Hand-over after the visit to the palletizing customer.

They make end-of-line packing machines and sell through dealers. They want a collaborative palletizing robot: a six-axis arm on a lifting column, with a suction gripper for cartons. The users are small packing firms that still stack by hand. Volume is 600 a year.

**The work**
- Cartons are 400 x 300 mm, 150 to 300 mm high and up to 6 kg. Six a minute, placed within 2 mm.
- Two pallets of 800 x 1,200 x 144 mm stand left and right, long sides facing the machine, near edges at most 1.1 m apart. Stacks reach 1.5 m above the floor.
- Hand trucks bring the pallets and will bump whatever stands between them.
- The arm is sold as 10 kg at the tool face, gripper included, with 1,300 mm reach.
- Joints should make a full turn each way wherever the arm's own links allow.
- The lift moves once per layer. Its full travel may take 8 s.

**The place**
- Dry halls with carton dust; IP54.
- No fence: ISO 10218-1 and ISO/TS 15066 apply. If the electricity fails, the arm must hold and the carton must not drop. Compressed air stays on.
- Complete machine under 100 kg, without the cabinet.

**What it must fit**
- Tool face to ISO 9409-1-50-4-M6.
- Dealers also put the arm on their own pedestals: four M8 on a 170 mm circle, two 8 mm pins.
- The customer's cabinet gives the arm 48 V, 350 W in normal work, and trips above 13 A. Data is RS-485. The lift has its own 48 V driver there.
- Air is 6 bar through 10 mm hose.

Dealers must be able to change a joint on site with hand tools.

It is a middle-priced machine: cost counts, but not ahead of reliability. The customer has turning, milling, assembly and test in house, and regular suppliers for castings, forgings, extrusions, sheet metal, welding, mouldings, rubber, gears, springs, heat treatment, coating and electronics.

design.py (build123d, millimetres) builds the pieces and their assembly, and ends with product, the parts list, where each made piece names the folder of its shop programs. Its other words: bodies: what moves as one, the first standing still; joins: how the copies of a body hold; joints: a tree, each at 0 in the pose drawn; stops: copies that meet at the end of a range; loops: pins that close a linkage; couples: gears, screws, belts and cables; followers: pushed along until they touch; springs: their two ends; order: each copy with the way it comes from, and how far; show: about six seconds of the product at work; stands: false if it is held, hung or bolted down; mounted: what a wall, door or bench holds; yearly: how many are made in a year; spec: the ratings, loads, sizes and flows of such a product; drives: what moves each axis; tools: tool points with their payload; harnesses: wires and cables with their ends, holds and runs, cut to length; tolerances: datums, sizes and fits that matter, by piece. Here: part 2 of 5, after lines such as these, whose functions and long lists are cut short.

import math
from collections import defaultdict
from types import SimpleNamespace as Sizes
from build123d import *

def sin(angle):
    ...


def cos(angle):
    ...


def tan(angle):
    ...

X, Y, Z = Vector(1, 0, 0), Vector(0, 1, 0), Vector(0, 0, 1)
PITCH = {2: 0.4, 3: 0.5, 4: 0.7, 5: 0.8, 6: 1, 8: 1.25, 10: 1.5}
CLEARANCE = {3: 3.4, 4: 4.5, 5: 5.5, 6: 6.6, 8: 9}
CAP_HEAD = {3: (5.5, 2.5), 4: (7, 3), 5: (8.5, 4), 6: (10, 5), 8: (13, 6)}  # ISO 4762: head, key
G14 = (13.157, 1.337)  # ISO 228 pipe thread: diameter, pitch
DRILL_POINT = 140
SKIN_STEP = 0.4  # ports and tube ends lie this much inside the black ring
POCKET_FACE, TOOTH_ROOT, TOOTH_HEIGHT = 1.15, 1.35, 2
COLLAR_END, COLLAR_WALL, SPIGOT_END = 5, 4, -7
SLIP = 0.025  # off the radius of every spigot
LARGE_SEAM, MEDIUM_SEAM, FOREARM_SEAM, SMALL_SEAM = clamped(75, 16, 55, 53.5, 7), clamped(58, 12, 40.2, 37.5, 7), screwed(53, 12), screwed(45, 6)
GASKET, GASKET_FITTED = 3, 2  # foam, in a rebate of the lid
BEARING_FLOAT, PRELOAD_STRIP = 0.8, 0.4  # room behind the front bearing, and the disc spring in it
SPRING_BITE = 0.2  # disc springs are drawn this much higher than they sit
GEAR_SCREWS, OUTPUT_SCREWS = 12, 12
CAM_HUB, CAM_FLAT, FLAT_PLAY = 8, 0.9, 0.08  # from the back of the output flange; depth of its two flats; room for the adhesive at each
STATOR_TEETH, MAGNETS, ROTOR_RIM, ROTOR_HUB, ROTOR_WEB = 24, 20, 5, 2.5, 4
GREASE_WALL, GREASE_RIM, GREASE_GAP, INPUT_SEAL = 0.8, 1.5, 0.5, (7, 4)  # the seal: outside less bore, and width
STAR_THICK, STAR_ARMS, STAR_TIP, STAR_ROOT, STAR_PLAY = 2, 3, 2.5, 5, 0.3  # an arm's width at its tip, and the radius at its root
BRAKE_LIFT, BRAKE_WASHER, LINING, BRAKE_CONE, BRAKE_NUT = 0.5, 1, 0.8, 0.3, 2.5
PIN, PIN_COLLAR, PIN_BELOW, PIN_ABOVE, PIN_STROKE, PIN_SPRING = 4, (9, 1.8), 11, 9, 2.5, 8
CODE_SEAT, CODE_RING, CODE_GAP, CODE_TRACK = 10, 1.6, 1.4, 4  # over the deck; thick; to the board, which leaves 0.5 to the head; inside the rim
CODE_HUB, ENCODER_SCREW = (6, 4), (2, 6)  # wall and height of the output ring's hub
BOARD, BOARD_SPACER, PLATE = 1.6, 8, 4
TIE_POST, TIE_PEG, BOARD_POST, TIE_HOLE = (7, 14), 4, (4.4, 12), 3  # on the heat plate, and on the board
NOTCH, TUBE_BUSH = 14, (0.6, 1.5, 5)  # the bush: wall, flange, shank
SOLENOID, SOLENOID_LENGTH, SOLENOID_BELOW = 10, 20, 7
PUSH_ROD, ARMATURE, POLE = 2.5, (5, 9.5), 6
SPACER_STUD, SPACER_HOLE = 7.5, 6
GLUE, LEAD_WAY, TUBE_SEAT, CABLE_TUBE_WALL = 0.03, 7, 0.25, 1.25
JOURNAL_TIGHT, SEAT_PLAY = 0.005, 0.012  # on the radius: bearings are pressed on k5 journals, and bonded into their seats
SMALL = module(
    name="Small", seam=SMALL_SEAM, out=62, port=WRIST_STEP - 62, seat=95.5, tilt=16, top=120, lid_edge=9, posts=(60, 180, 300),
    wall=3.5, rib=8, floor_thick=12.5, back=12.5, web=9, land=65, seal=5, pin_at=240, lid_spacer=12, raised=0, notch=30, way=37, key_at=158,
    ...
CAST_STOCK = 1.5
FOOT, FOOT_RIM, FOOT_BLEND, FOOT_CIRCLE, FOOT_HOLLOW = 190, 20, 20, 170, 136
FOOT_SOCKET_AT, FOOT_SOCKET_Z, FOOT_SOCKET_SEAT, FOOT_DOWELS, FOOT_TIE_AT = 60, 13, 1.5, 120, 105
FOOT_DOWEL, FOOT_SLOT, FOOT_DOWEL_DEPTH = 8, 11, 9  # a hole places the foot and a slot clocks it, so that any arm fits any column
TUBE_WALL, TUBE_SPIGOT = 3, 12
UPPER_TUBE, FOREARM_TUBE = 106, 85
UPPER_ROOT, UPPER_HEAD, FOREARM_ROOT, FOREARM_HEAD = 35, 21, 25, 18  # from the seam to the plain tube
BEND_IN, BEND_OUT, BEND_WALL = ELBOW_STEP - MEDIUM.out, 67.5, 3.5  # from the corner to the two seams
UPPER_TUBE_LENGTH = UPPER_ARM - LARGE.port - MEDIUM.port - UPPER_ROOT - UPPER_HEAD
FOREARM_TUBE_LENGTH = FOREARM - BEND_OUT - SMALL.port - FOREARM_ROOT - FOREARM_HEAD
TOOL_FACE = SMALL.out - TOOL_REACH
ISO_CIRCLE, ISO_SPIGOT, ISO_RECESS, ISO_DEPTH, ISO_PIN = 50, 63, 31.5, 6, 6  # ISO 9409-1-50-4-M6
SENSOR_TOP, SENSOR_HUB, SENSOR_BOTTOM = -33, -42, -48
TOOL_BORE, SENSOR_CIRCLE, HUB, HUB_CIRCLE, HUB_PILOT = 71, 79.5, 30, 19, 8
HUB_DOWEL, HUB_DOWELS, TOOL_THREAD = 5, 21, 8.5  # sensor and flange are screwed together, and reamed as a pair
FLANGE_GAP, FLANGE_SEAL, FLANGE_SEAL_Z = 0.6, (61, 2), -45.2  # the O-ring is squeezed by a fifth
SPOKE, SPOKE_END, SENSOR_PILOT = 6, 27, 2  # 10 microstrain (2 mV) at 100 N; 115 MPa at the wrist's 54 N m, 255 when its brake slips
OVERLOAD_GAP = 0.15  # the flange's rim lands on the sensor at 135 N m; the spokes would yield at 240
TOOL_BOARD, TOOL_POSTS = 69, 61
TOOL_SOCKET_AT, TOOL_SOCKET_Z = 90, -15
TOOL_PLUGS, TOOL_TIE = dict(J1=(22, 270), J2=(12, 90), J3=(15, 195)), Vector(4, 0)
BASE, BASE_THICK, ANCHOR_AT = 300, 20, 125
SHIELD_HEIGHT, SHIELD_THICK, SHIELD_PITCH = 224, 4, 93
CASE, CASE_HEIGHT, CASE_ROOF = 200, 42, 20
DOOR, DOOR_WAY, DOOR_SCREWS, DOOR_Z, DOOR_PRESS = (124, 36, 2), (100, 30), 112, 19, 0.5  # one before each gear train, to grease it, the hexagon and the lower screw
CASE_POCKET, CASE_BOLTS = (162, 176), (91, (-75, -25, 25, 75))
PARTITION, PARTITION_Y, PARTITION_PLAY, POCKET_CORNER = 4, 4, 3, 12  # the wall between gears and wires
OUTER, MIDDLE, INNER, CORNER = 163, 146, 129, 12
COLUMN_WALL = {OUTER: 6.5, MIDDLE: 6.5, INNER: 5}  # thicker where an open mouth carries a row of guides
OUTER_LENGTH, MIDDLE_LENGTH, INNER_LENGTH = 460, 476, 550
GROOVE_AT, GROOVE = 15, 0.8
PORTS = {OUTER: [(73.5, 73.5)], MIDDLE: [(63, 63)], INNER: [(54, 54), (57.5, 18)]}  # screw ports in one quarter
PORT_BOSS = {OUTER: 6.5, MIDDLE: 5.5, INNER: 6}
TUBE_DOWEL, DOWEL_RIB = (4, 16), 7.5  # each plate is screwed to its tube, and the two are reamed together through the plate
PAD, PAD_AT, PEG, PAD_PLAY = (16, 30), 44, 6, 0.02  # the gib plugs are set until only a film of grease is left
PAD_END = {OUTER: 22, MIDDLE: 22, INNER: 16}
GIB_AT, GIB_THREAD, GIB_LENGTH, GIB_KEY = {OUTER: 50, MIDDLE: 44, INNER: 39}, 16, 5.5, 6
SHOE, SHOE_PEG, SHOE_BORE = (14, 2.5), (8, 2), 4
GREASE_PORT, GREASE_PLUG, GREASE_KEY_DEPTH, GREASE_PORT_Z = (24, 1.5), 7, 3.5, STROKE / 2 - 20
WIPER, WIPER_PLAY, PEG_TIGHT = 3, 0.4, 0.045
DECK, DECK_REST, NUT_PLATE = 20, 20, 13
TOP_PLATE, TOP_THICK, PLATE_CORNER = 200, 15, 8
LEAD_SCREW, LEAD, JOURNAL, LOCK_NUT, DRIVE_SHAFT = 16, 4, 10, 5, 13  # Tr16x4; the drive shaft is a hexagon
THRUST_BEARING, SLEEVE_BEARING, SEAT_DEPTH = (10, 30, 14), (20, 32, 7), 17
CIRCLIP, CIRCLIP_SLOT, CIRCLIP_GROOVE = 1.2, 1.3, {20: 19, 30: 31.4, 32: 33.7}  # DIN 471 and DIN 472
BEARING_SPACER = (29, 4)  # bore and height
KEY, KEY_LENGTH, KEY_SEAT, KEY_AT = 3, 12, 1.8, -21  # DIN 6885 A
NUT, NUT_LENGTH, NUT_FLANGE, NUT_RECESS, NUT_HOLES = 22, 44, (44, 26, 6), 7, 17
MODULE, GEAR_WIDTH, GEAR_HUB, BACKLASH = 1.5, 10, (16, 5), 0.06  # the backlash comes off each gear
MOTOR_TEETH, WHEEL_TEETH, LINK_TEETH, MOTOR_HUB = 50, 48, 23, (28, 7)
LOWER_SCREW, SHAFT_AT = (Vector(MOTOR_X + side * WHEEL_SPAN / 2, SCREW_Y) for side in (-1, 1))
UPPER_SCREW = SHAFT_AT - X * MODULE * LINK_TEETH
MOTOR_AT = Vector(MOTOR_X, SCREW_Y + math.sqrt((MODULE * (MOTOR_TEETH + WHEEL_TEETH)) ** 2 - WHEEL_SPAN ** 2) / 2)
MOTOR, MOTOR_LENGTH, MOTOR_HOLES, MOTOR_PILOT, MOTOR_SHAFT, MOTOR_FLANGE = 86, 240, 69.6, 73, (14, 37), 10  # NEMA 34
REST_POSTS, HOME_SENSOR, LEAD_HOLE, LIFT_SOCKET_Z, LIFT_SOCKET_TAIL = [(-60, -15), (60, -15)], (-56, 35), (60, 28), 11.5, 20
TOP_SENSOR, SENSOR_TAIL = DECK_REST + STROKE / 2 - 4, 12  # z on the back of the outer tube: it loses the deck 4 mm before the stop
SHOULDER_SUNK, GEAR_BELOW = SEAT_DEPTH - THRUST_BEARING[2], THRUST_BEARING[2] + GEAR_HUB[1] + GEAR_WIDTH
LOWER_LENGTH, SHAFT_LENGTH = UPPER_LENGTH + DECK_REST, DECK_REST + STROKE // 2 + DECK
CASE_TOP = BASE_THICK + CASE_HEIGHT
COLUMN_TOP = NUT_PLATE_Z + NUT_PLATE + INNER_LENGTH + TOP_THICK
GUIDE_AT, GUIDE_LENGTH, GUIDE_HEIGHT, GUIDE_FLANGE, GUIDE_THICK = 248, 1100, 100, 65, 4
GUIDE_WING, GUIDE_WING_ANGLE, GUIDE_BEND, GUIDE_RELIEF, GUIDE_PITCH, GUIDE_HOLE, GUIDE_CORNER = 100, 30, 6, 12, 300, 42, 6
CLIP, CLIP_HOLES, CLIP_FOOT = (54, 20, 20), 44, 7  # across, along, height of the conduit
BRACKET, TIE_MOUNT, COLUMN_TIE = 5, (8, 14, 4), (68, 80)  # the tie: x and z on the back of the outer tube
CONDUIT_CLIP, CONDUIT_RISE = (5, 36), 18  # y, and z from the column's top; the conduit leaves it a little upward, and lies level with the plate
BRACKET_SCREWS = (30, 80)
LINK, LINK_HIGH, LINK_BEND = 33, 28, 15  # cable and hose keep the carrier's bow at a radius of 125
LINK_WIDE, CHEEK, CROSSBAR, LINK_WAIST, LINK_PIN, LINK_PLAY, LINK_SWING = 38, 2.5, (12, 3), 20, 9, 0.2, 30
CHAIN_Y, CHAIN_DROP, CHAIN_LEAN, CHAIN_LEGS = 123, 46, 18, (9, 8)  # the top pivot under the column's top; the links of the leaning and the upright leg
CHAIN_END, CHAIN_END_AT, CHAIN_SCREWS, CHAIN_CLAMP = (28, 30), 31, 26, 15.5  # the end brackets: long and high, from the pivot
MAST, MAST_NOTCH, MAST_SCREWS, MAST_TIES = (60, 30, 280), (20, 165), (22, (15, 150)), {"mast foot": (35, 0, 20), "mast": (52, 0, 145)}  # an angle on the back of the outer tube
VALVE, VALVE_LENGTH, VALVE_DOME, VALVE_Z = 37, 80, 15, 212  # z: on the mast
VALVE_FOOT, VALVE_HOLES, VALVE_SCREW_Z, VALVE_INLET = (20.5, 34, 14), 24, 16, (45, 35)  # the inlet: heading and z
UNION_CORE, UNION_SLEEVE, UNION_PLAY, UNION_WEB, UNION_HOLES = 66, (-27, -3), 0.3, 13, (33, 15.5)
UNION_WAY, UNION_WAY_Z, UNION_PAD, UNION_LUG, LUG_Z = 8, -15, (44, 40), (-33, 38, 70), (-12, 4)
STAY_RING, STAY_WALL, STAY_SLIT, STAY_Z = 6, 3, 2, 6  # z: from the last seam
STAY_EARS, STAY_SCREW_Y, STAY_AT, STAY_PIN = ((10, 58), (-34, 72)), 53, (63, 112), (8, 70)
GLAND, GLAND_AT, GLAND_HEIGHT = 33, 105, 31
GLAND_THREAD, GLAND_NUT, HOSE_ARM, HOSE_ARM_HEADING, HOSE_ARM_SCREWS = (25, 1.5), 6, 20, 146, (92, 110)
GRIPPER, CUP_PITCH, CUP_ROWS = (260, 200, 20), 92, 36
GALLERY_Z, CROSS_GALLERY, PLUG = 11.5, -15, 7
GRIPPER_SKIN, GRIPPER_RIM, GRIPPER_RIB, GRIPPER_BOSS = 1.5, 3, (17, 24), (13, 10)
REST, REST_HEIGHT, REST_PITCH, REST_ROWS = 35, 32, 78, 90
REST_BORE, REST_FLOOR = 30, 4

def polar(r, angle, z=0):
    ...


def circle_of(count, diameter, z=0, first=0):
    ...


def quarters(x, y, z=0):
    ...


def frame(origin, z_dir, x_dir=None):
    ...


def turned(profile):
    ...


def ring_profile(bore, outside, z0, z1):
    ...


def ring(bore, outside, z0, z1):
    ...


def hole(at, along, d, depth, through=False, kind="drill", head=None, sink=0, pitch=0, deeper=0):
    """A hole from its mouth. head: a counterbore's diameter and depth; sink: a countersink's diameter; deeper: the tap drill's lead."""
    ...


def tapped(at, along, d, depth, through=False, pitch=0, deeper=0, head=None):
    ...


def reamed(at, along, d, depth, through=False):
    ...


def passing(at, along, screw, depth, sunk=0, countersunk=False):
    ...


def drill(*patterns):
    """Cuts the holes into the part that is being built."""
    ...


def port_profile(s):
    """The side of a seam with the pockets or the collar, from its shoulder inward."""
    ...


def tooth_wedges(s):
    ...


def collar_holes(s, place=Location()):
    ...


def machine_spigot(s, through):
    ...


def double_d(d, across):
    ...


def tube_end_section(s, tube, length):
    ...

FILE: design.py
def tube_end(s, tube, length):
    with BuildPart() as part:
        with BuildSketch(Plane.XZ):
            add(tube_end_section(s, tube, length))
        revolve(axis=Axis.Z)
        machine_spigot(s, through=True)
    return part.part


def make_upper_arm_root():
    return tube_end(LARGE_SEAM, UPPER_TUBE, UPPER_ROOT)


def make_upper_arm_tube():
    return ring(UPPER_TUBE - 2 * TUBE_WALL, UPPER_TUBE, 0, UPPER_TUBE_LENGTH)


def make_upper_arm_head():
    return tube_end(MEDIUM_SEAM, UPPER_TUBE, UPPER_HEAD)


def make_forearm_root():
    return tube_end(FOREARM_SEAM, FOREARM_TUBE, FOREARM_ROOT)


def make_forearm_tube():
    return ring(FOREARM_TUBE - 2 * TUBE_WALL, FOREARM_TUBE, 0, FOREARM_TUBE_LENGTH)


def make_forearm_head():
    return tube_end(SMALL_SEAM, FOREARM_TUBE, FOREARM_HEAD)


BEND_ELBOW, BEND_FOREARM = frame(Z * BEND_IN, Z, X), frame(X * BEND_OUT, X, Z)


def bend_body(wall):
    """A quarter turn that tapers from the elbow's seam to the forearm's; with a wall, the room inside it."""
    high, long = BEND_IN - MEDIUM_SEAM.gap, BEND_OUT - FOREARM_SEAM.gap
    wide, slim = MEDIUM_SEAM.r - SKIN_STEP, FOREARM_SEAM.r - SKIN_STEP
    with BuildPart() as body:
        for angle in range(0, 91, 10):
            r, across = wide + (slim - wide) * sin(angle) ** 2, Vector(cos(angle), 0, sin(angle))
            crotch = Vector(long - (long - wide) * cos(angle), 0, high - (high - slim) * sin(angle))
            with BuildSketch(Plane(origin=crotch - across * r, x_dir=across, z_dir=across.cross(Y))):
                Circle(r - wall)
        loft()
        if wall:
            split(bisect_by=Plane.XY.offset(high - MEDIUM_SEAM.wall), keep=Keep.BOTTOM)
            split(bisect_by=Plane.YZ.offset(long - FOREARM_SEAM.wall), keep=Keep.BOTTOM)
    return body.part


def bend_room():
    with BuildPart() as room:
        add(bend_body(BEND_WALL))
        for s, place in ((MEDIUM_SEAM, BEND_ELBOW), (FOREARM_SEAM, BEND_FOREARM)):
            add(place * ring(0, 2 * s.cored, -s.gap - s.wall - 2, s.end + CAST_STOCK))
    return room.part


def make_elbow_bend():
    collar = port_profile(FOREARM_SEAM)
    with BuildPart() as part:
        add(bend_body(0))
        add(BEND_ELBOW * turned([(0, -MEDIUM_SEAM.gap), *port_profile(MEDIUM_SEAM), (0, POCKET_FACE)]))
        add(BEND_FOREARM * turned([*collar[:3], (FOREARM_SEAM.bore, -FOREARM_SEAM.gap)]))
        add(BEND_FOREARM * ring(0, 2 * FOREARM_SEAM.bore, SPIGOT_END, 0), mode=Mode.SUBTRACT)
        add(bend_room(), mode=Mode.SUBTRACT)
        add(BEND_ELBOW * tooth_wedges(MEDIUM_SEAM), mode=Mode.SUBTRACT)
        drill(collar_holes(FOREARM_SEAM, BEND_FOREARM))
    return part.part


TOOL_R = SMALL.r - SKIN_STEP


def tool_housing_profile():
    return [(TOOL_BORE / 2, SENSOR_TOP, 0.5), (TOOL_R, SENSOR_TOP, 0.3), (TOOL_R, -SMALL.gap, 0.3), *port_profile(SMALL_SEAM), (TOOL_BORE / 2, SPIGOT_END)]


def tool_housing_holes():
    way = polar(1, TOOL_SOCKET_AT)
    return Sizes(seam=collar_holes(SMALL_SEAM), sensor=[tapped(at, Z, 4, 8) for at in circle_of(6, SENSOR_CIRCLE, SENSOR_TOP)],
                 socket=[tapped(way * TOOL_R + Z * TOOL_SOCKET_Z, -way, 8, 10, True, 1, head=(12, 1))])


def make_tool_housing():
    with BuildPart() as part:
        add(turned(tool_housing_profile()))
        drill(*vars(tool_housing_holes()).values())
    return part.part


SENSOR_BACK = SENSOR_TOP + SENSOR_PILOT


def sensor_profile():
    return [(HUB_PILOT / 2, SENSOR_HUB), (ISO_SPIGOT / 2 + FLANGE_GAP, SENSOR_HUB), (ISO_SPIGOT / 2 + FLANGE_GAP, SENSOR_BOTTOM, 0.6), (TOOL_R, SENSOR_BOTTOM, 0.6),
            (TOOL_R, SENSOR_TOP, 0.3), (TOOL_BORE / 2 - SLIP, SENSOR_TOP), (TOOL_BORE / 2 - SLIP, SENSOR_BACK, 0.4), (HUB_PILOT / 2, SENSOR_BACK)]


def sensor_windows():
    """The four windows that leave the measuring spokes."""
    with BuildSketch() as windows:
        Circle(SPOKE_END)
        Circle(HUB / 2, mode=Mode.SUBTRACT)
        Rectangle(3 * SPOKE_END, SPOKE, mode=Mode.SUBTRACT)
        Rectangle(SPOKE, 3 * SPOKE_END, mode=Mode.SUBTRACT)
        fillet(windows.vertices(), 3.5)
    return windows.sketch


def sensor_holes():
    return Sizes(rim=[passing(at, Z, 4, SENSOR_TOP - SENSOR_BOTTOM, sunk=5.5) for at in circle_of(6, SENSOR_CIRCLE, SENSOR_BOTTOM)],
                 hub=[passing(at, -Z, 5, SENSOR_BACK - SENSOR_HUB) for at in circle_of(4, HUB_CIRCLE, SENSOR_BACK, 45)],
                 dowels=[reamed(at, -Z, HUB_DOWEL, SENSOR_BACK - SENSOR_HUB, True) for at in circle_of(2, HUB_DOWELS, SENSOR_BACK)],
                 posts=[tapped(at, -Z, 3, SPACER_STUD + 1) for at in circle_of(4, TOOL_POSTS, SENSOR_BACK, 45)])


def make_force_sensor():
    with BuildPart() as part:
        add(turned(sensor_profile()))
        extrude(sensor_windows(), amount=SENSOR_BOTTOM, mode=Mode.SUBTRACT)
        drill(*vars(sensor_holes()).values())
    return part.part


def tool_flange_profile():
    pilot, r, (bore, cord) = HUB_PILOT / 2 - 0.015, ISO_SPIGOT / 2, FLANGE_SEAL
    groove = [(at, FLANGE_SEAL_Z + side * 0.7 * cord) for at, side in ((r, -1), (bore / 2, -1), (bore / 2, 1), (r, 1))]
    return [(0, TOOL_FACE + ISO_DEPTH), (ISO_RECESS / 2, TOOL_FACE + ISO_DEPTH), (ISO_RECESS / 2, TOOL_FACE, 0.5), (r, TOOL_FACE, 0.5), *groove, (r, SENSOR_HUB - OVERLOAD_GAP, 0.3),
            (HUB / 2 + 0.6, SENSOR_HUB - OVERLOAD_GAP), (HUB / 2, SENSOR_HUB), (pilot, SENSOR_HUB), (pilot, SENSOR_HUB + 3, 0.5), (0, SENSOR_HUB + 3)]


def tool_flange_holes():
    return Sizes(tool=[tapped(at, Z, 6, TOOL_THREAD, deeper=1.6) for at in circle_of(4, ISO_CIRCLE, TOOL_FACE, 45)],
                 dowels=[reamed(at, Z, HUB_DOWEL, SENSOR_HUB - TOOL_FACE - ISO_DEPTH, True) for at in circle_of(2, HUB_DOWELS, TOOL_FACE + ISO_DEPTH)],
                 pin=[reamed(polar(ISO_CIRCLE / 2, TOOL_SOCKET_AT, TOOL_FACE), Z, ISO_PIN, 6.5)],
                 hub=[tapped(at, Z, 5, SENSOR_HUB - TOOL_FACE - ISO_DEPTH, True) for at in circle_of(4, HUB_CIRCLE, TOOL_FACE + ISO_DEPTH, 45)])


def make_tool_flange():
    with BuildPart() as part:
        add(turned(tool_flange_profile()))
        drill(*vars(tool_flange_holes()).values())
    return part.part


def make_tool_board():
    with BuildPart() as part:
        with BuildSketch():
            Circle(TOOL_BOARD / 2)
            with Locations(*circle_of(4, TOOL_POSTS, 0, 45)):
                Circle(1.6, mode=Mode.SUBTRACT)
            with Locations(TOOL_TIE):
                Circle(TIE_HOLE / 2, mode=Mode.SUBTRACT)
            with Locations((-TOOL_BOARD / 2, 0)):  # way for the gauge leads
                RectangleRounded(24, 12, 3, mode=Mode.SUBTRACT)
        extrude(amount=BOARD)
    return part.part


# ---------------------------------------------------------------- Column

def column_outline(size, inset=0):
    """A column tube's outside, drawn in by inset: rounded on the outer tube, chamfered on the others."""
    with BuildSketch() as outline:
        Rectangle(size - 2 * inset, size - 2 * inset)
        if size == OUTER:
            fillet(outline.vertices(), max(6 - inset, 1))
        else:
            chamfer(outline.vertices(), CORNER - inset * (2 - math.sqrt(2)))
    return outline.sketch


def ports(size, z=0):
    return [at for x, y in PORTS[size] for at in quarters(x, y, z)]


def dowel_spots(size, z=0):
    return circle_of(2, size - DOWEL_RIB, z)


def dowel_holes(size, z, along, through=0):
    return [reamed(at, along, TUBE_DOWEL[0], through or TUBE_DOWEL[1] / 2, bool(through)) for at in dowel_spots(size, z)]


def column_section(size):
    with BuildSketch() as section:
        add(column_outline(size))
        add(column_outline(size, COLUMN_WALL[size]), mode=Mode.SUBTRACT)
        with Locations(*ports(size)):
            Circle(PORT_BOSS[size])
            Circle((6 - PITCH[6]) / 2, mode=Mode.SUBTRACT)
        with Locations(*dowel_spots(size)):
            RectangleRounded(DOWEL_RIB, DOWEL_RIB + 2, 1.5)
        with Locations(*quarters(size / 2, GROOVE_AT), *quarters(GROOVE_AT, size / 2)):
            RegularPolygon(GROOVE, 4, mode=Mode.SUBTRACT)
    return section.sketch


def on_faces(size, z, angles, off):
    return [(polar(size / 2, angle, z) + polar(side * off, angle + 90), polar(-1, angle)) for angle in angles for side in (-1, 1)]


def pad_holes(size, z, through=True):
    """Fixed pads lie on the front and the left; gib plugs face them on the back and the right."""
    return [hole(at, inward, PEG, COLUMN_WALL[size], through) for at, inward in on_faces(size, z, (180, 270), PAD_AT)]


def gib_threads(size, z, off, through=True):
    return [tapped(at, inward, GIB_THREAD, COLUMN_WALL[size], through, 1) for at, inward in on_faces(size, z, (0, 90), off)]


def port_threads(size, z, along):
    return [tapped(at, along, 6, 18, True) for at in ports(size, z)]


def door_threads(size, depth, through):
    return [tapped((side * DOOR_SCREWS / 2, -size / 2, DOOR_Z), Y, 4, depth, through) for side in (-1, 1)]


def door_holes():
    return [passing((side * DOOR_SCREWS / 2, 0, DOOR[2]), -Z, 4, DOOR[2]) for side in (-1, 1)]


def door_way():
    with BuildSketch() as opening:
        RectangleRounded(DOOR_WAY[0], 2 * DOOR_WAY[1], 8)
    return opening.sketch


def make_service_door():
    with BuildPart() as part:
        with BuildSketch():
            RectangleRounded(*DOOR[:2], 4)
        extrude(amount=DOOR[2])
        drill(door_holes())
    return part.part


def make_door_gasket():
    """A foam sheet, glued behind the door; its lower edge presses on the plate below, and closes the slit under the door."""
    with BuildPart() as part:
        with BuildSketch():
            with Locations((0, DOOR[1] / 2)):
                RectangleRounded(DOOR[0], DOOR[1] / 2 + DOOR_Z + DOOR_PRESS, 4, align=(Align.CENTER, Align.MAX))
            with Locations((-DOOR_SCREWS / 2, 0), (DOOR_SCREWS / 2, 0)):
                Circle(CLEARANCE[4] / 2, mode=Mode.SUBTRACT)
        extrude(amount=GASKET)
    return part.part


def outer_tube_holes():
    (off, heights), row, mast = MAST_SCREWS, OUTER_LENGTH - PAD_END[OUTER], mast_frame().position - Z * CASE_TOP
    return Sizes(pads=pad_holes(OUTER, row), gibs=gib_threads(OUTER, row, GIB_AT[OUTER]),
                 foot=port_threads(OUTER, 0, Z), head=port_threads(OUTER, OUTER_LENGTH, -Z), dowels=dowel_holes(OUTER, 0, Z), door=door_threads(OUTER, COLUMN_WALL[OUTER], True),
                 sensor=[tapped((0, OUTER / 2, TOP_SENSOR), -Y, 8, COLUMN_WALL[OUTER], True, 1)],
                 mast=[tapped(mast + Vector(-off, 0, z), -Y, 5, COLUMN_WALL[OUTER], True) for z in heights])


def middle_tube_holes():
    """At full lift the grease port stands above the outer tube, before the upper screw and just under its nut."""
    row = MIDDLE_LENGTH - PAD_END[MIDDLE]
    return Sizes(pads=pad_holes(MIDDLE, row), gibs=gib_threads(MIDDLE, row, GIB_AT[MIDDLE]),
                 foot=port_threads(MIDDLE, 0, Z), head=port_threads(MIDDLE, MIDDLE_LENGTH, -Z), dowels=dowel_holes(MIDDLE, 0, Z),
                 grease=[tapped((0, -MIDDLE / 2, GREASE_PORT_Z), Y, GREASE_PORT[0], COLUMN_WALL[MIDDLE], True, GREASE_PORT[1])])


def inner_tube_holes():
    return Sizes(pads=pad_holes(INNER, PAD_END[INNER]), gibs=gib_threads(INNER, PAD_END[INNER], GIB_AT[INNER]), foot=port_threads(INNER, 0, Z),
                 head=port_threads(INNER, INNER_LENGTH, -Z), dowels=dowel_holes(INNER, 0, Z) + dowel_holes(INNER, INNER_LENGTH, -Z))


def column_tube(size, length, holes):
    with BuildPart() as part:
        extrude(column_section(size), amount=length)
        if size == OUTER:
            with BuildSketch(Plane.XZ):
                add(door_way())
            extrude(amount=size, mode=Mode.SUBTRACT)
        drill(*vars(holes).values())
    return part.part


def make_outer_tube():
    return column_tube(OUTER, OUTER_LENGTH, outer_tube_holes())


def make_middle_tube():
    return column_tube(MIDDLE, MIDDLE_LENGTH, middle_tube_holes())


def make_inner_tube():
    return column_tube(INNER, INNER_LENGTH, inner_tube_holes())


PAD_THICK, PEG_LENGTH = (OUTER - MIDDLE) / 2 - COLUMN_WALL[OUTER] - PAD_PLAY, COLUMN_WALL[OUTER] - 0.5


def grease_pocket():
    return turned([(0, PAD_THICK), (1.8, PAD_THICK), (1.4, 1.7 - PEG_LENGTH), (0, 1.7 - PEG_LENGTH)])


def make_glide_pad():
    """Its back lies on z = 0; the peg shows in the tube's wall, and the next tube shuts the pad in."""
    with BuildPart() as part:
        with BuildSketch():
            RectangleRounded(*PAD, 2)
        extrude(amount=PAD_THICK, taper=1)
        chamfer(part.edges().group_by(Axis.Z)[-1], 0.5)
        add(turned([(PEG / 2 + PEG_TIGHT, 0), (PEG / 2 + PEG_TIGHT, -PEG_LENGTH, 0.5), (0, -PEG_LENGTH), (0, 0)]))
        add(grease_pocket(), mode=Mode.SUBTRACT)
    return part.part


def gib_plug_profile():
    (seat, deep), r = SHOE_PEG, GIB_THREAD / 2
    return [(GIB_KEY / 2, -GIB_LENGTH), (r, -GIB_LENGTH, 0.5), (r, 0, 0.5), (seat / 2, 0, 0.3), (seat / 2, -deep), (GIB_KEY / 2, -deep)]


def make_gib_plug():
    """A steel screw behind a shoe, kept by thread locker: a key turns it from outside, to take up the extrusions' tolerance and the wear"""
    return with_socket(gib_plug_profile(), GIB_KEY + 0.1, 0, GIB_LENGTH)


def make_gib_shoe():
    """Its back lies on the gib plug's face, z = 0; grease reaches the track through its bore"""
    (d, thick), peg, deep = SHOE, SHOE_PEG[0] / 2 + PEG_TIGHT, SHOE_PEG[1] - 0.2
    return turned([(SHOE_BORE / 2, -deep), (peg, -deep, 0.3), (peg, 0), (d / 2, 0), (d / 2, thick, 0.4), (SHOE_BORE / 2, thick)])


def grease_plug_profile():
    r, floor = GREASE_PORT[0] / 2, -GREASE_KEY_DEPTH - 1
    return [(0, -GREASE_PLUG), (r, -GREASE_PLUG, 0.8), (r, 0, 0.8), (GIB_KEY / 2, 0), (GIB_KEY / 2, floor), (0, floor - GIB_KEY / 2 / tan(DRILL_POINT / 2))]


def make_grease_plug():
    """It lies flush, between the tracks of the pads, and is kept by a low-strength thread locker"""
    return with_socket(grease_plug_profile(), GIB_KEY + 0.1, 0, GREASE_KEY_DEPTH)


def wiper_holes(size):
    return [passing(at, -Z, 6, WIPER) for at in ports(size, WIPER)]


def wiper(size, inner):
    with BuildPart() as part:
        extrude(column_outline(size), amount=WIPER)
        extrude(column_outline(inner, -WIPER_PLAY), amount=WIPER, mode=Mode.SUBTRACT)
        drill(wiper_holes(size))
    return part.part


def make_outer_wiper():
    return wiper(OUTER, MIDDLE)


def make_middle_wiper():
    return wiper(MIDDLE, INNER)


def case_pockets():
    """The gear room with its door way, and the wire room behind it. The wall between them runs round the motor's gear and stands on the base plate."""
    inside = MODULE * (MOTOR_TEETH / 2 + 1) + PARTITION_PLAY
    with BuildSketch() as wall:
        for more, mode in ((PARTITION, Mode.ADD), (0, Mode.SUBTRACT)):
            with Locations(MOTOR_AT):
                Circle(inside + more, mode=mode)
            with Locations((0, PARTITION_Y + more)):
                Rectangle(CASE, CASE + more, align=(Align.CENTER, Align.MAX), mode=mode)
    with BuildSketch() as pockets:
        RectangleRounded(*CASE_POCKET, POCKET_CORNER)
        add(wall.sketch, mode=Mode.SUBTRACT)
        fillet([v for v in pockets.vertices() if abs(v.Y - PARTITION_Y - PARTITION / 2) < PARTITION], POCKET_CORNER)
        Rectangle(DOOR_WAY[0], CASE / 2 + POCKET_CORNER, align=(Align.CENTER, Align.MAX))
    return pockets.sketch


def seat(at, along, d, depth):
    """A bored seat with a flat floor."""
    return hole(at, along, d, depth, True, "bore", sink=d + 1)


def bearing_seat(at, sizes, spacer=0):
    """N7, with the groove of a circlip right above the bearing or its spacer."""
    bore = seat(at, -Z, sizes[1] - 0.02, SEAT_DEPTH)
    bore.groove, bore.groove_at = CIRCLIP_GROOVE[sizes[1]], at - Z * (SEAT_DEPTH - sizes[2] - spacer)
    return bore


def circlip_grooves(seats):
    return [Pos(bore.groove_at) * ring(0, bore.groove, 0, CIRCLIP_SLOT) for bore in seats]


def case_holes():
    top, (x, ys) = Z * CASE_HEIGHT, CASE_BOLTS
    return Sizes(
        base=[passing((side * x, y, CASE_HEIGHT), -Z, 8, CASE_HEIGHT) for side in (-1, 1) for y in ys],
        tube=[passing(at, Z, 6, CASE_ROOF, sunk=6.5) for at in ports(OUTER, CASE_HEIGHT - CASE_ROOF)],
        dowels=dowel_holes(OUTER, CASE_HEIGHT, -Z, CASE_ROOF),
        reamer=[hole(at, Z, 10, CASE_HEIGHT - CASE_ROOF, True) for at in dowel_spots(OUTER)],
        motor=[tapped(MOTOR_AT + at, -Z, 5, 12) for at in quarters(MOTOR_HOLES / 2, MOTOR_HOLES / 2, CASE_HEIGHT)],
        pilot=[seat(MOTOR_AT + top, -Z, MOTOR_PILOT + 0.05, 2.5)],
        seats=[bearing_seat(at + top, THRUST_BEARING) for at in (LOWER_SCREW, SHAFT_AT)],
        ways=[hole(at + top, -Z, d, CASE_ROOF, True) for at, d in ((MOTOR_AT, 24), (LOWER_SCREW, 24), (SHAFT_AT, 24), (Vector(LEAD_HOLE), 16))],
        door=door_threads(CASE, 7, False),
        posts=[tapped(Vector(at) + top, -Z, 6, 10) for at in REST_POSTS],
        sensor=[tapped(Vector(HOME_SENSOR) + top, -Z, 8, CASE_ROOF, True, 1)],
        socket=[tapped((LEAD_HOLE[0], CASE / 2, LIFT_SOCKET_Z), -Y, 16, (CASE - CASE_POCKET[1]) / 2, True, 1.5)])


def make_gear_case():
    with BuildPart() as part:
        with BuildSketch():
            RectangleRounded(CASE, CASE, PLATE_CORNER)
        extrude(amount=CASE_HEIGHT)
        extrude(case_pockets(), amount=CASE_HEIGHT - CASE_ROOF, mode=Mode.SUBTRACT)
        drill(*vars(case_holes()).values())
        add(circlip_grooves(case_holes().seats), mode=Mode.SUBTRACT)
    return part.part


def motor_window():
    with BuildSketch() as window:
        with Locations(MOTOR_AT):
            RectangleRounded(MOTOR + 3, MOTOR + 3, 7)
    return window.sketch


def nut_outline(at=(0, 0), play=0):
    with BuildSketch() as outline:
        with Locations(at):
            SlotOverall(NUT_FLANGE[0] + play, NUT_FLANGE[1] + play)
    return outline.sketch


def nut_screws(at, thick):
    """The plate lies on the nut's flange; these only keep the nut from turning, and pull the stage down."""
    return [passing(at + Vector(side * NUT_HOLES, 0, thick), -Z, 4, thick - NUT_RECESS, sunk=thick - NUT_PLATE) for side in (-1, 1)]


def deck_holes():
    top = Z * DECK
    return Sizes(tube=[passing(at, Z, 6, DECK) for at in ports(MIDDLE)], dowels=dowel_holes(MIDDLE, DECK, -Z, DECK), nut=nut_screws(LOWER_SCREW, DECK),
                 seats=[bearing_seat(UPPER_SCREW + top, THRUST_BEARING), bearing_seat(SHAFT_AT + top, SLEEVE_BEARING, BEARING_SPACER[1])],
                 ways=[hole(at + top, -Z, d, DECK, True) for at, d in ((UPPER_SCREW, 24), (SHAFT_AT, 25), (LOWER_SCREW, NUT + 0.5))],
                 pads=pad_holes(MIDDLE, DECK / 2, False), gibs=gib_threads(MIDDLE, DECK / 2, GIB_AT[OUTER], False))


def make_middle_deck():
    with BuildPart() as part:
        extrude(column_outline(MIDDLE), amount=DECK)
        extrude(motor_window(), amount=DECK, mode=Mode.SUBTRACT)
        extrude(nut_outline(LOWER_SCREW, 1), amount=NUT_RECESS, mode=Mode.SUBTRACT)
        drill(*vars(deck_holes()).values())
        add(circlip_grooves(deck_holes().seats), mode=Mode.SUBTRACT)
    return part.part


def bearing_spacer_profile():
    (bore, high), r = BEARING_SPACER, SLEEVE_BEARING[1] / 2 - 0.05
    return [(bore / 2, 0), (r, 0), (r, high, 0.3), (bore / 2, high)]


def make_bearing_spacer():
    """On the outer ring of the sliding gear's bearing: it lifts the bore's circlip over the gear's hub, clear of the circlip that turns there."""
    return turned(bearing_spacer_profile())

def nut_plate_holes():
    return Sizes(tube=[passing(at, Z, 6, NUT_PLATE, sunk=6.5) for at in ports(INNER)], dowels=dowel_holes(INNER, NUT_PLATE, -Z, NUT_PLATE), nut=nut_screws(UPPER_SCREW, NUT_PLATE),
                 ways=[hole(at, Z, d, NUT_PLATE, True) for at, d in ((UPPER_SCREW, NUT + 0.5), (LOWER_SCREW, NUT + 2), (SHAFT_AT, DRIVE_SHAFT + 4))])


def make_nut_plate():
    with BuildPart() as part:
        extrude(column_outline(INNER), amount=NUT_PLATE)
        extrude(motor_window(), amount=NUT_PLATE, mode=Mode.SUBTRACT)
        extrude(nut_outline(UPPER_SCREW, 1), amount=NUT_RECESS, mode=Mode.SUBTRACT)
        drill(*vars(nut_plate_holes()).values())
    return part.part


def gear_outline(teeth):
    """Involute teeth of 20 degrees; one points along x."""
    pitch = MODULE * teeth / 2
    base, root, tip = pitch * cos(20), pitch - 1.25 * MODULE, pitch + MODULE
    start = max(base + 0.05, pitch - 0.9 * MODULE)

    def unrolled(r):
        angle = math.acos(base / r)
        return math.degrees(math.tan(angle) - angle)

    flank = [(r, 90 / teeth - math.degrees(BACKLASH / pitch / 2) + unrolled(pitch) - unrolled(r)) for r in (start, pitch, tip)]
    foot = flank[0][1] + math.degrees(0.15 * MODULE / root)
    with BuildSketch() as outline:
        with BuildLine():
            for middle in (k * 360 / teeth for k in range(teeth)):
                rising, falling = ([polar(r, middle + side * half) for r, half in flank] for side in (-1, 1))
                ThreePointArc(*rising)
                ThreePointArc(rising[2], polar(tip, middle), falling[2])
                ThreePointArc(*falling)
                Polyline(falling[0], polar(root, middle + foot), polar(root, middle + 360 / teeth - foot), polar(start, middle + 360 / teeth - flank[0][1]))
        make_face()
    return outline.sketch


def gear_profile(teeth, bore, hub, stock=0):
    """The turned blank; hub: its outside, from the teeth upward."""
    tip = MODULE * (teeth / 2 + 1) + stock
    return [(bore / 2, 0, 0.3), (tip, 0), (tip, GEAR_WIDTH), *hub, (bore / 2, hub[-1][1], 0.3)]


def plain_hub(d, high):
    return [(d / 2, GEAR_WIDTH), (d / 2, GEAR_WIDTH + high, 0.3)]


def sliding_hub():
    """Shoulder, journal and the groove of a circlip."""
    bore, _, width = SLEEVE_BEARING
    shoulder, r, groove = GEAR_WIDTH + GEAR_HUB[1], bore / 2 + JOURNAL_TIGHT, CIRCLIP_GROOVE[bore] / 2
    clip = shoulder + width
    return [(bore / 2 + 1.5, GEAR_WIDTH), (bore / 2 + 1.5, shoulder), (r, shoulder), (r, clip), (groove, clip), (groove, clip + CIRCLIP_SLOT), (r, clip + CIRCLIP_SLOT), (r, clip + 3, 0.4)]


GEARS = {  # keyway: its width, and how far it reaches from the axis (DIN 6885)
    "Motor gear": Sizes(teeth=MOTOR_TEETH, bore=MOTOR_SHAFT[0], hub=plain_hub(*MOTOR_HUB), keyway=(5, 9.3),
                        holes=[tapped((0, MOTOR_HUB[0] / 2, GEAR_WIDTH + MOTOR_HUB[1] / 2), -Y, 4, 8, True)]),
    "Lift wheel": Sizes(teeth=WHEEL_TEETH, bore=JOURNAL, hub=plain_hub(*GEAR_HUB), keyway=(KEY, 6.4), holes=[]),
    "Upper gear": Sizes(teeth=LINK_TEETH, bore=JOURNAL, hub=plain_hub(*GEAR_HUB), keyway=(KEY, 6.4), holes=[]),
    "Sliding gear": Sizes(teeth=LINK_TEETH, bore=DRIVE_SHAFT, hub=sliding_hub(), keyway=None, holes=[])}
SLIDING_BORE = DRIVE_SHAFT + 0.15


def spur_gear(g):
    with BuildPart() as part:
        add(turned(gear_profile(g.teeth, g.bore, g.hub, stock=1)))
        extrude(gear_outline(g.teeth), amount=3 * GEAR_WIDTH, both=True, mode=Mode.INTERSECT)
        with BuildSketch():
            if g.keyway:
                Rectangle(*g.keyway[::-1], align=(Align.MIN, Align.CENTER))
            else:
                RegularPolygon(SLIDING_BORE / 2, 6, major_radius=False)
        extrude(amount=3 * GEAR_WIDTH, mode=Mode.SUBTRACT)
        if g.holes:
            drill(g.holes)
    return part.part


def make_motor_gear():
    return spur_gear(GEARS["Motor gear"])


def make_lift_wheel():
    return spur_gear(GEARS["Lift wheel"])


def make_upper_gear():
    return spur_gear(GEARS["Upper gear"])


def make_sliding_gear():
    return spur_gear(GEARS["Sliding gear"])


SHAFT_TIP = -GEAR_BELOW - LOCK_NUT - 1


def shaft_end_profile():
    return [(0, SHAFT_TIP), (JOURNAL / 2 - 0.01, SHAFT_TIP, 0.6), (JOURNAL / 2 - 0.01, 0)]


def key():
    """As it lies in the shaft's end."""
    with BuildPart() as part:
        with BuildSketch(Plane(origin=(JOURNAL / 2 - KEY_SEAT, 0, KEY_AT), x_dir=Z, z_dir=X)):
            SlotOverall(KEY_LENGTH, KEY)
        extrude(amount=KEY)
    return part.part


def drive_shaft_profile():
    return [*shaft_end_profile(), (DRIVE_SHAFT / 2 + 1.5, 0), (DRIVE_SHAFT / 2 + 1.5, SHAFT_LENGTH, 2.5), (0, SHAFT_LENGTH)]


def make_drive_shaft():
    """z = 0 is the shoulder over the journal, which ends in a keyseat and M10x1."""
    with BuildPart() as part:
        with BuildSketch():
            RegularPolygon(DRIVE_SHAFT / 2, 6, major_radius=False)
        extrude(amount=SHAFT_LENGTH, both=True)
        add(turned(drive_shaft_profile()), mode=Mode.INTERSECT)
        add(key(), mode=Mode.SUBTRACT)
    return part.part


def top_plate_holes():
    return Sizes(tube=[passing(at, -Z, 6, TOP_THICK, sunk=6.5) for at in ports(INNER, TOP_THICK)], pins=dowel_holes(INNER, TOP_THICK, -Z, TOP_THICK),
                 foot=[tapped(at, -Z, 8, TOP_THICK, True) for at in circle_of(4, FOOT_CIRCLE, TOP_THICK)],
                 dowels=[reamed(at, -Z, FOOT_DOWEL, 8) for at in circle_of(2, FOOT_CIRCLE, TOP_THICK, FOOT_DOWELS)],
                 bracket=[tapped((-TOP_PLATE / 2, y, TOP_THICK / 2), X, 5, 13) for y in BRACKET_SCREWS])


def make_top_plate():
    with BuildPart() as part:
        with BuildSketch():
            RectangleRounded(TOP_PLATE, TOP_PLATE, PLATE_CORNER)
        extrude(amount=TOP_THICK)
        drill(*vars(top_plate_holes()).values())
    return part.part


def base_outline():
    with BuildSketch() as outline:
        RectangleRounded(BASE, BASE, 4)
    return outline.sketch


def base_holes():
    return Sizes(case=[tapped((h.at.X, h.at.Y, BASE_THICK), -Z, 8, BASE_THICK, True) for h in case_holes().base],
                 anchors=[hole(at, -Z, 14, BASE_THICK, True) for at in quarters(ANCHOR_AT, ANCHOR_AT, BASE_THICK)],
                 shield=[tapped((k * SHIELD_PITCH, -BASE / 2, BASE_THICK / 2), Y, 8, 14) for k in (-1, 0, 1)])


def make_base_plate():
    with BuildPart() as part:
        extrude(base_outline(), amount=BASE_THICK)
        drill(*vars(base_holes()).values())
    return part.part


def make_shield():
    with BuildPart() as part:
        with BuildSketch():
            RectangleRounded(BASE, SHIELD_HEIGHT, 2, align=(Align.CENTER, Align.MIN))
            with Locations(*((k * SHIELD_PITCH, BASE_THICK / 2) for k in (-1, 0, 1))):
                Circle(CLEARANCE[8] / 2, mode=Mode.SUBTRACT)
        extrude(amount=SHIELD_THICK)
    return part.part


def guide_holes():
    return [hole((GUIDE_HOLE, k * GUIDE_PITCH, GUIDE_THICK), -Z, 12, GUIDE_THICK, True) for k in (-1, 0, 1)]


def make_pallet_guide():
    """An angle along y whose outer face is x = 0; its floor flange and both lead-in wings point to +x."""
    t, r, half = GUIDE_THICK, GUIDE_BEND, GUIDE_LENGTH / 2
    low = t + r + t  # the wings start above the flange's bend
    with BuildPart() as part:
        with BuildSketch(Plane.XZ) as section:
            Polygon((0, 0), (GUIDE_FLANGE, 0), (GUIDE_FLANGE, t), (t, t), (t, GUIDE_HEIGHT), (0, GUIDE_HEIGHT), align=None)
            fillet(section.vertices().sort_by_distance((0, 0))[0], r + t)
            fillet(section.vertices().sort_by_distance((t, t))[0], r)
        extrude(amount=half, both=True)
        centre, run = Vector(r + t, half + GUIDE_RELIEF), polar(GUIDE_WING, 90 - GUIDE_WING_ANGLE)
        outer, inner = ([centre + polar(radius, 180 - a) for a in (0, GUIDE_WING_ANGLE / 2, GUIDE_WING_ANGLE)] for radius in (r + t, r))
        with BuildSketch(Plane.XY.offset(low)):
            with BuildLine():
                ThreePointArc(*outer)
                Polyline(outer[2], outer[2] + run, inner[2] + run, inner[2])
                ThreePointArc(*inner)
                Polyline(inner[0], (t, half), (0, half), outer[0])
            make_face()
        wing = extrude(amount=GUIDE_HEIGHT - low, dir=Z)
        mirror(wing, about=Plane.XZ)
        fillet([edge for edge in part.edges() if abs(edge.length - t) < 0.01 and abs(edge.center().Y) > half + GUIDE_WING / 2], GUIDE_CORNER)
        drill(guide_holes())
    return part.part


def at_conduit_clip(along, across):
    return Vector(CONDUIT_CLIP) + polar(along, -CONDUIT_RISE) + polar(across, 90 - CONDUIT_RISE)


def cable_bracket_outline():
    end, low = CHAIN_Y + LINK_WIDE / 2 + 1, CHAIN_END_AT - CHAIN_DROP - CHAIN_END[0] / 2 + 4
    ear = [tuple(at_conduit_clip(along, across))[:2] for along, across in ((12, 30), (-12, 30), (-12, -30))]
    with BuildSketch() as outline:
        Polygon((ear[2][0], low), (end, low), (end, 0), (ear[0][0] + 10, 0), *ear, align=None)
        fillet(outline.vertices(), 5)
    return outline.sketch


def cable_bracket_holes():
    return Sizes(fixing=[passing((y, -TOP_THICK / 2, 0), Z, 5, BRACKET) for y in BRACKET_SCREWS],
                 clip=[tapped(at_conduit_clip(0, side * CLIP_HOLES / 2), Z, 5, BRACKET, True) for side in (-1, 1)],
                 chain=[tapped((CHAIN_Y + side * CHAIN_SCREWS / 2, CHAIN_END_AT - CHAIN_DROP), Z, 4, BRACKET, True) for side in (-1, 1)])


def make_cable_bracket():
    with BuildPart() as part:
        extrude(cable_bracket_outline(), amount=BRACKET)
        drill(*vars(cable_bracket_holes()).values())
    return part.part


CHAIN_HEADINGS = [-CHAIN_LEAN] * CHAIN_LEGS[0] + list(range(-LINK_BEND, 180, LINK_BEND)) + [180] * (CHAIN_LEGS[1] + 1)  # 0 is straight down


def chain_frames():
    """One on each pivot of the carrier, from its moving end to its fixed end; x points on along the chain."""
    at, frames = Vector((CHAIN_END[1] - TOP_PLATE) / 2, CHAIN_Y, COLUMN_TOP - CHAIN_DROP), []
    for heading in CHAIN_HEADINGS:
        along = X * sin(heading) - Z * cos(heading)
        frames.append(frame(at, -Y, along))
        at += along * LINK
    return frames


def mast_frame():
    pivot = chain_frames()[-1].position
    return frame((pivot.X + CHAIN_END[1] / 2 + BRACKET, OUTER / 2, pivot.Z + CHAIN_END_AT + CHAIN_END[0] / 2 - MAST[2]), Z, Y)


def mast_holes():
    middle, (off, heights) = CHAIN_Y - OUTER / 2, MAST_SCREWS
    return Sizes(fixing=[passing((BRACKET, off, z), -X, 5, BRACKET) for z in heights],
                 chain=[tapped((middle + side * CHAIN_SCREWS / 2, 0, MAST[2] - CHAIN_END[0] / 2), Y, 4, BRACKET, True) for side in (-1, 1)],
                 valve=[tapped((middle + side * VALVE_HOLES / 2, 0, VALVE_Z + VALVE_SCREW_Z), Y, 4, BRACKET, True) for side in (-1, 1)])


def make_carrier_mast():
    """The carrier hangs down the inside of its long leg, and the air valve on the outside"""
    long, short, high = MAST
    with BuildPart() as part:
        with BuildSketch():
            Rectangle(long, BRACKET, align=Align.MIN)
            Rectangle(BRACKET, short, align=Align.MIN)
        extrude(amount=high)
        with BuildSketch(Plane.XZ):  # the notch leaves room for a bellows round the moving tubes
            with Locations((0, high)):
                RectangleRounded(2 * MAST_NOTCH[0], 2 * (high - MAST_NOTCH[1]), BRACKET)
        extrude(amount=short, both=True, mode=Mode.SUBTRACT)
        drill(*vars(mast_holes()).values())
    return part.part


# ---------------------------------------------------------------- Gripper

def gripper_holes():
    """Drilled galleries lead from the rotary union to all six cups; their mouths are plugged."""
    length, width, thick = GRIPPER
    (d, pitch), rows, columns = G14, (-1, 1), (-1, 0, 1)
    return Sizes(
        main=[tapped((side * length / 2, row * CUP_ROWS, GALLERY_Z), X * -side, d, 11, True, pitch, length / 2 - 11) for side in (-1, 1) for row in rows],
        cross=[tapped((CROSS_GALLERY, width / 2, GALLERY_Z), -Y, d, 11, False, pitch, width / 2 + CUP_ROWS - 12)],
        cups=[tapped((k * CUP_PITCH, row * CUP_ROWS, 0), Z, d, 8.5, False, pitch, 2.5) for k in columns for row in rows],
        suction=[hole((CROSS_GALLERY, 0, thick), -Z, UNION_WAY, thick - GALLERY_Z, True)],
        rests=[tapped((k * REST_PITCH, row * REST_ROWS, 0), Z, 5, 12) for k in columns for row in rows],
        union=[passing(at, Z, 6, thick) for at in quarters(*UNION_HOLES)])


def gripper_pockets():
    """They leave a rim, a rib round each gallery and one round each screw"""
    length, width, _ = GRIPPER
    with BuildSketch() as pockets:
        Rectangle(length - 2 * GRIPPER_RIM, width - 2 * GRIPPER_RIM)
        with GridLocations(0, 2 * CUP_ROWS, 1, 2):
            Rectangle(length, GRIPPER_RIB[0], mode=Mode.SUBTRACT)
        with Locations((CROSS_GALLERY, -CUP_ROWS)):
            Rectangle(GRIPPER_RIB[1], width, align=(Align.CENTER, Align.MIN), mode=Mode.SUBTRACT)
        with GridLocations(2 * UNION_HOLES[0], 0, 2, 1):
            Rectangle(GRIPPER_BOSS[0], 2 * CUP_ROWS, mode=Mode.SUBTRACT)
        with GridLocations(REST_PITCH, width / 2 + CUP_ROWS, 3, 2):
            Rectangle(GRIPPER_BOSS[1], width / 2 - CUP_ROWS, mode=Mode.SUBTRACT)
        fillet(pockets.vertices(), 6.5)
    return pockets.sketch


def make_gripper_plate():
    with BuildPart() as part:
        with BuildSketch():
            RectangleRounded(*GRIPPER[:2], PLATE_CORNER)
        extrude(amount=GRIPPER[2])
        extrude(gripper_pockets(), amount=GRIPPER[2] - GRIPPER_SKIN, mode=Mode.SUBTRACT)
        drill(*vars(gripper_holes()).values())
    return part.part


def carton_rest_profile():
    bore = CLEARANCE[5] / 2
    return [(bore, -REST_FLOOR), (REST_BORE / 2, -REST_FLOOR), (REST_BORE / 2, -REST_HEIGHT), (REST / 2, -REST_HEIGHT, 1), (REST / 2, 0, 4), (bore, 0)]


def make_carton_rest():
    """The bellows draw the carton up against six of them, so that it doesn't sway."""
    return turned(carton_rest_profile())


def hose_bracket_outline():
    with BuildSketch() as outline:
        RectangleRounded(HOSE_ARM_SCREWS[1] + 8, HOSE_ARM, 4, align=(Align.MIN, Align.CENTER))
        Circle(GLAND / 2 + 3)
        Circle(GLAND_THREAD[0] / 2 + 0.2, mode=Mode.SUBTRACT)
    return outline.sketch


def hose_bracket_holes():
    return Sizes(fixing=[passing((x, 0, BRACKET), -Z, 5, BRACKET) for x in HOSE_ARM_SCREWS])


def hose_bracket_frame():
    return Pos(GLAND_AT, 0, LUG_Z[1]) * Rot(0, 0, HOSE_ARM_HEADING)


def make_hose_bracket():
    with BuildPart() as part:
        extrude(hose_bracket_outline(), amount=BRACKET)
        drill(*vars(hose_bracket_holes()).values())
    return part.part


def stay_ring_outline():
    """It is clamped round the last housing, and its slot keeps the union's sleeve from turning with the tool"""
    with BuildSketch() as outline:
        Circle(SMALL.r + STAY_WALL)
        for x, y in STAY_EARS:
            with Locations((x / 2, y / 2)):
                RectangleRounded(abs(x), y, 2)
        Circle(SMALL.r + 2 * SLIP, mode=Mode.SUBTRACT)
        Rectangle(STAY_SLIT, 2 * SMALL.r, align=(Align.CENTER, Align.MIN), mode=Mode.SUBTRACT)
        with Locations(polar(*STAY_AT)):
            SlotCenterToCenter(3, STAY_PIN[0] + 0.3, STAY_AT[1], mode=Mode.SUBTRACT)
    return outline.sketch


def stay_ring_holes():
    ear = STAY_EARS[0][0]
    return Sizes(screw=[passing((ear, STAY_SCREW_Y, STAY_RING / 2), -X, 3, ear - STAY_SLIT / 2)], thread=[tapped((-STAY_SLIT / 2, STAY_SCREW_Y, STAY_RING / 2), -X, 3, 11)])


def make_stay_ring():
    with BuildPart() as part:
        extrude(stay_ring_outline(), amount=STAY_RING)
        drill(*vars(stay_ring_holes()).values())
    return part.part


# ---------------------------------------------------------------- Bought parts

def with_socket(profile, key, top, depth):
    with BuildPart() as part:
        add(turned(profile))
        with BuildSketch(Plane.XY.offset(top)):
            RegularPolygon(key / 2, 6, major_radius=False)
        extrude(amount=-depth, mode=Mode.SUBTRACT)
    return part.part


def cap_screw(d, length):
    head, key = CAP_HEAD[d]
    return with_socket([(0, -length), (d / 2, -length, 0.12 * d), (d / 2, 0), (head / 2, 0), (head / 2, d, 0.1 * d), (0, d)], key, d, 0.55 * d)


def sunk_screw(d, length):
    return with_socket([(0, -length), (d / 2, -length, 0.12 * d), (d / 2, -0.62 * d), (1.12 * d, 0), (0, 0)], 0.625 * d, 0, 0.44 * d)


def button_screw(d, length):
    head, high = {3: 5.7, 4: 7.6, 6: 10.5, 8: 14}[d] / 2, 0.55 * d
    dome = [(head, 0.15 * high), (0.9 * head, 0.42 * high), (0.7 * head, 0.75 * high), (0.45 * head, high)]
    return with_socket([(0, -length), (d / 2, -length, 0.12 * d), (d / 2, 0), (head, 0), *dome, (0, high)], 0.625 * d, high, 0.6 * high)


def set_screw(d, length):
    return with_socket([(0, -length), (d / 2, -length, min(0.5, 0.12 * d)), (d / 2, 0), (0, 0)], round(d / 2), 0, 0.4 * length)


def dowel(d, length):
    return turned([(0, 0), (d / 2, 0, 0.1 * d), (d / 2, length, 0.1 * d), (0, length)])


def hexagon(flats, length, bore=0, deep=0, stud=0):
    """A nut, or a spacer with a tapped hole on top and a stud below."""
    with BuildPart() as part:
        with BuildSketch():
            RegularPolygon(flats / 2, 6, major_radius=False, rotation=30)
        extrude(amount=length)
        if stud:
            add(ring(0, bore, -stud, 0))
        if deep:
            add(ring(0, bore, length - deep, length), mode=Mode.SUBTRACT)
    return part.part


def race(bore, outside):
    return bore + 0.32 * (outside - bore)


def inner_ring(bore, outside, width):
    return ring(bore, race(bore, outside), 0, width)


def outer_ring(bore, outside, width):
    r, rim = race(bore, outside) / 2 + 0.03, outside / 2 - 0.16 * (outside - bore)
    return turned([(r, 0.3), (rim, 0.3), (rim, 0), (outside / 2, 0), (outside / 2, width), (rim, width), (rim, width - 0.3), (r, width - 0.3)])


def roller_track(j, play):
    """The diamond that the crossed rollers fill."""
    middle, size = (j.back + j.spline_width + j.shoulder) / 2, j.bolt + play
    return [(j.spline / 2 + play, middle - size), (j.spline / 2 + size, middle), (j.spline / 2 + play, middle + size)]


BRIM = 2.5


def gear_part(j, profile, circle, z, d, deep):
    with BuildPart() as part:
        add(turned(profile))
        drill([hole(at, Z, d, deep, True) for at in circle_of(GEAR_SCREWS, circle, z, 15)])
    return part.part


def circular_spline(j):
    return gear_part(j, ring_profile(j.cup + 0.3, j.spline, j.back, j.back + j.spline_width), j.output_circle, j.back, CLEARANCE[j.bolt], j.spline_width)


def main_inner_ring(j):
    z0, z1 = j.back + j.spline_width, j.shoulder - BRIM - 1
    return gear_part(j, [(j.cup / 2 + 1, z0), (j.spline / 2, z0), *roller_track(j, 0), (j.spline / 2, z1), (j.cup / 2 + 1, z1)], j.output_circle, z0, j.bolt, 2 * j.bolt)


def main_outer_ring(j):
    z0, z1, r = j.back + j.spline_width + 2, j.shoulder - BRIM, j.gear / 2 - 0.02
    return gear_part(j, [(j.spline / 2 + 0.04, z0), *roller_track(j, 0.04), (j.spline / 2 + 0.04, z1), (r, z1), (r, z0)], j.gear_circle, z0, CLEARANCE[j.bolt], z1 - z0)


def flexspline(j):
    cup, rim, r = j.cup / 2, j.spline / 2 + 2, j.gear / 2 - 0.02
    profile = [(cup - 0.5, j.back + 0.5), (cup, j.back + 0.5), (cup, j.shoulder - 1.5), (rim, j.shoulder - 1.5), (rim, j.shoulder - BRIM), (r, j.shoulder - BRIM),
               (r, j.shoulder, 0.5), (rim, j.shoulder), (rim, j.shoulder - 1), (cup - 0.5, j.shoulder - 1)]
    return gear_part(j, profile, j.gear_circle, j.shoulder - BRIM, CLEARANCE[j.bolt], BRIM)


def wave_generator(j):
    """The oval cam in its thin ball bearing; it is ordered with two flats in its bore."""
    major = j.cup / 2 - 0.55
    with BuildPart() as part:
        with BuildSketch(Plane.XY.offset(j.back + 0.8)):
            Ellipse(major, 0.98 * major)
            add(double_d(j.pilot, j.pilot - 2 * CAM_FLAT), mode=Mode.SUBTRACT)
        extrude(amount=max(j.spline_width, CAM_HUB) - 0.8)
        add(ring(0, j.seal_land + 2, j.back + CAM_HUB, j.shoulder), mode=Mode.SUBTRACT)
    return part.part


def lip_seal(shaft, outside, width):
    land, bore = shaft / 2, outside / 2 + 0.15
    case, lip = (min(most, share * (bore - land)) for most, share in ((2, 0.3), (2.4, 0.45)))
    return turned([(land + 0.8, 0), (bore, 0), (bore, width), (bore - case, width), (bore - case, 1.6), (land + lip, 1.6), (land + lip, width - 1), (land + 0.6, width - 1), (land - 0.2, width - 2.2)])


def output_seal(j):
    return lip_seal(j.land, j.gear, j.seal)


def input_seal(j):
    return lip_seal(j.seal_land, j.seal_land + INPUT_SEAL[0], INPUT_SEAL[1])


def disc_spring(bore, outside, thick, high):
    """Its outer rim stands on z = 0."""
    top = high + SPRING_BITE
    return turned([(bore / 2, top - thick), (outside / 2, 0), (outside / 2, thick), (bore / 2, top)])


def bearing_spring(j):
    return disc_spring(j.tube + 8, j.bearing - 0.5, PRELOAD_STRIP, BEARING_FLOAT)


def brake_disc_spring(j):
    return disc_spring(j.tail + 0.4, *j.disc_spring, j.nut - j.brake_top)


def brake_lining(j):
    return ring(j.tail + STAR_PLAY, j.lining, 0, LINING)


def brake_nut(j):
    return hexagon(j.tail + 4, BRAKE_NUT, j.tail, BRAKE_NUT)


def tube_bush(j):
    (wall, flange, shank), r = TUBE_BUSH, j.tube / 2 - CABLE_TUBE_WALL + GLUE
    return turned([(r - wall, -shank), (r, -shank, 0.3), (r, 0), (j.tube / 2, 0), (j.tube / 2, flange, 0.3), (r - wall, flange, 1)])


def tie_post(d, high, peg, grip):
    """A cable over its top lies along x, and the tie passes through the slot; one beside it is tied round the shank. The peg's barbed ribs are drawn plain"""
    with BuildPart() as part:
        add(turned([(0, -grip), (peg / 2 + PEG_TIGHT, -grip, 0.3), (peg / 2 + PEG_TIGHT, 0), (d / 2, 0), (d / 2, high, 0.5), (0, high)]))
        with Locations(Z * (high - 2)):
            Box(peg - 1, 2 * d, 1.6, mode=Mode.SUBTRACT)
    return part.part


def stator(j):
    """Wound teeth in a laminated ring; the coils are joined at the rear. At its rated torque the air gap carries under 16 kPa."""
    tip, back = j.rotor / 2 + 0.5, j.stator / 2 - 2.5
    with BuildPart() as part:
        with BuildSketch(Plane.XY.offset(j.stack_from - j.end_turns)):
            with PolarLocations((tip + 1 + back) / 2, STATOR_TEETH):
                RectangleRounded(back - tip - 1, 2 * (tip + 1) * tan(180 / STATOR_TEETH) - 0.6, 1)
        extrude(amount=j.end_turns + j.stack + j.winding)
        add(ring(2 * tip, j.stator, j.stack_from, j.stack_to))
    return part.part


def rotor(j):
    """Magnets on a steel rim, which a web joins to the hub."""
    hub, rim, recess = j.rotor_bore + 2 * ROTOR_HUB, j.rotor - 2 * ROTOR_RIM, (j.stack - ROTOR_WEB) / 2
    with BuildPart() as part:
        with BuildSketch(Plane.XY.offset(j.stack_from)):
            Circle(j.rotor / 2)
            Circle(j.rotor_bore / 2, mode=Mode.SUBTRACT)
            with PolarLocations(j.rotor / 2, MAGNETS):
                Rectangle(5, 1, mode=Mode.SUBTRACT)
        extrude(amount=j.stack)
        add([ring(hub, rim, j.stack_from, j.stack_from + recess), ring(hub, rim, j.stack_to - recess, j.stack_to)], mode=Mode.SUBTRACT)
    return part.part


def motor_encoder_ring(j):
    return ring(j.code_bore, j.code_ring, 0, CODE_RING)


def encoder_thread(j):
    wall, high = CODE_HUB
    return tapped((j.tube / 2 + wall, 0, CODE_RING + high / 2), -X, ENCODER_SCREW[0], wall + 0.2, True)


def output_encoder_ring(j):
    with BuildPart() as part:
        add(ring(j.tube + 0.04, j.code_ring, 0, CODE_RING))
        add(ring(j.tube + 0.04, j.tube + 2 * CODE_HUB[0], CODE_RING, CODE_RING + CODE_HUB[1]))
        drill([encoder_thread(j)])
    return part.part


def o_ring(bore, cord):
    return Torus((bore + cord) / 2, cord / 2)


def solenoid_coil():
    r, collar, top = SOLENOID / 2, SOLENOID_BELOW + PLATE + 1, SOLENOID_LENGTH
    rod, bore, back = PUSH_ROD / 2 + 0.05, ARMATURE[0] / 2 + 0.05, POLE + ARMATURE[1] + PIN_STROKE
    return turned([(rod, 0), (r - 0.6, 0), (r - 0.6, SOLENOID_BELOW - 1), (r, SOLENOID_BELOW - 1), (r, collar), (r + 1, collar), (r + 1, top, 1), (0, top),
                   (0, back), (bore, back), (bore, POLE), (rod, POLE)])


def solenoid_plunger():
    """It is captive in the coil, and its rod only pushes on the pin's flat end, so the two needn't be in line."""
    rod, (d, long) = SMALL.plate - SMALL.deck - SOLENOID_BELOW + POLE - PIN_ABOVE, ARMATURE
    return turned([(0, 0), (PUSH_ROD / 2, 0, 0.4), (PUSH_ROD / 2, rod), (d / 2, rod), (d / 2, rod + long), (0, rod + long)])


def panel_socket(thread, tail, flange, nose, high):
    """Screwed into a wall at z = 0; its contacts lie in the nose."""
    return turned([(0, -tail), (thread / 2, -tail, 0.5), (thread / 2, 0), (flange / 2, 0), (flange / 2, 3, 0.5), (nose / 2, 3), (nose / 2, high, 0.4), (nose / 2 - 1.2, high), (nose / 2 - 1.2, high - 1), (0, high - 1)])
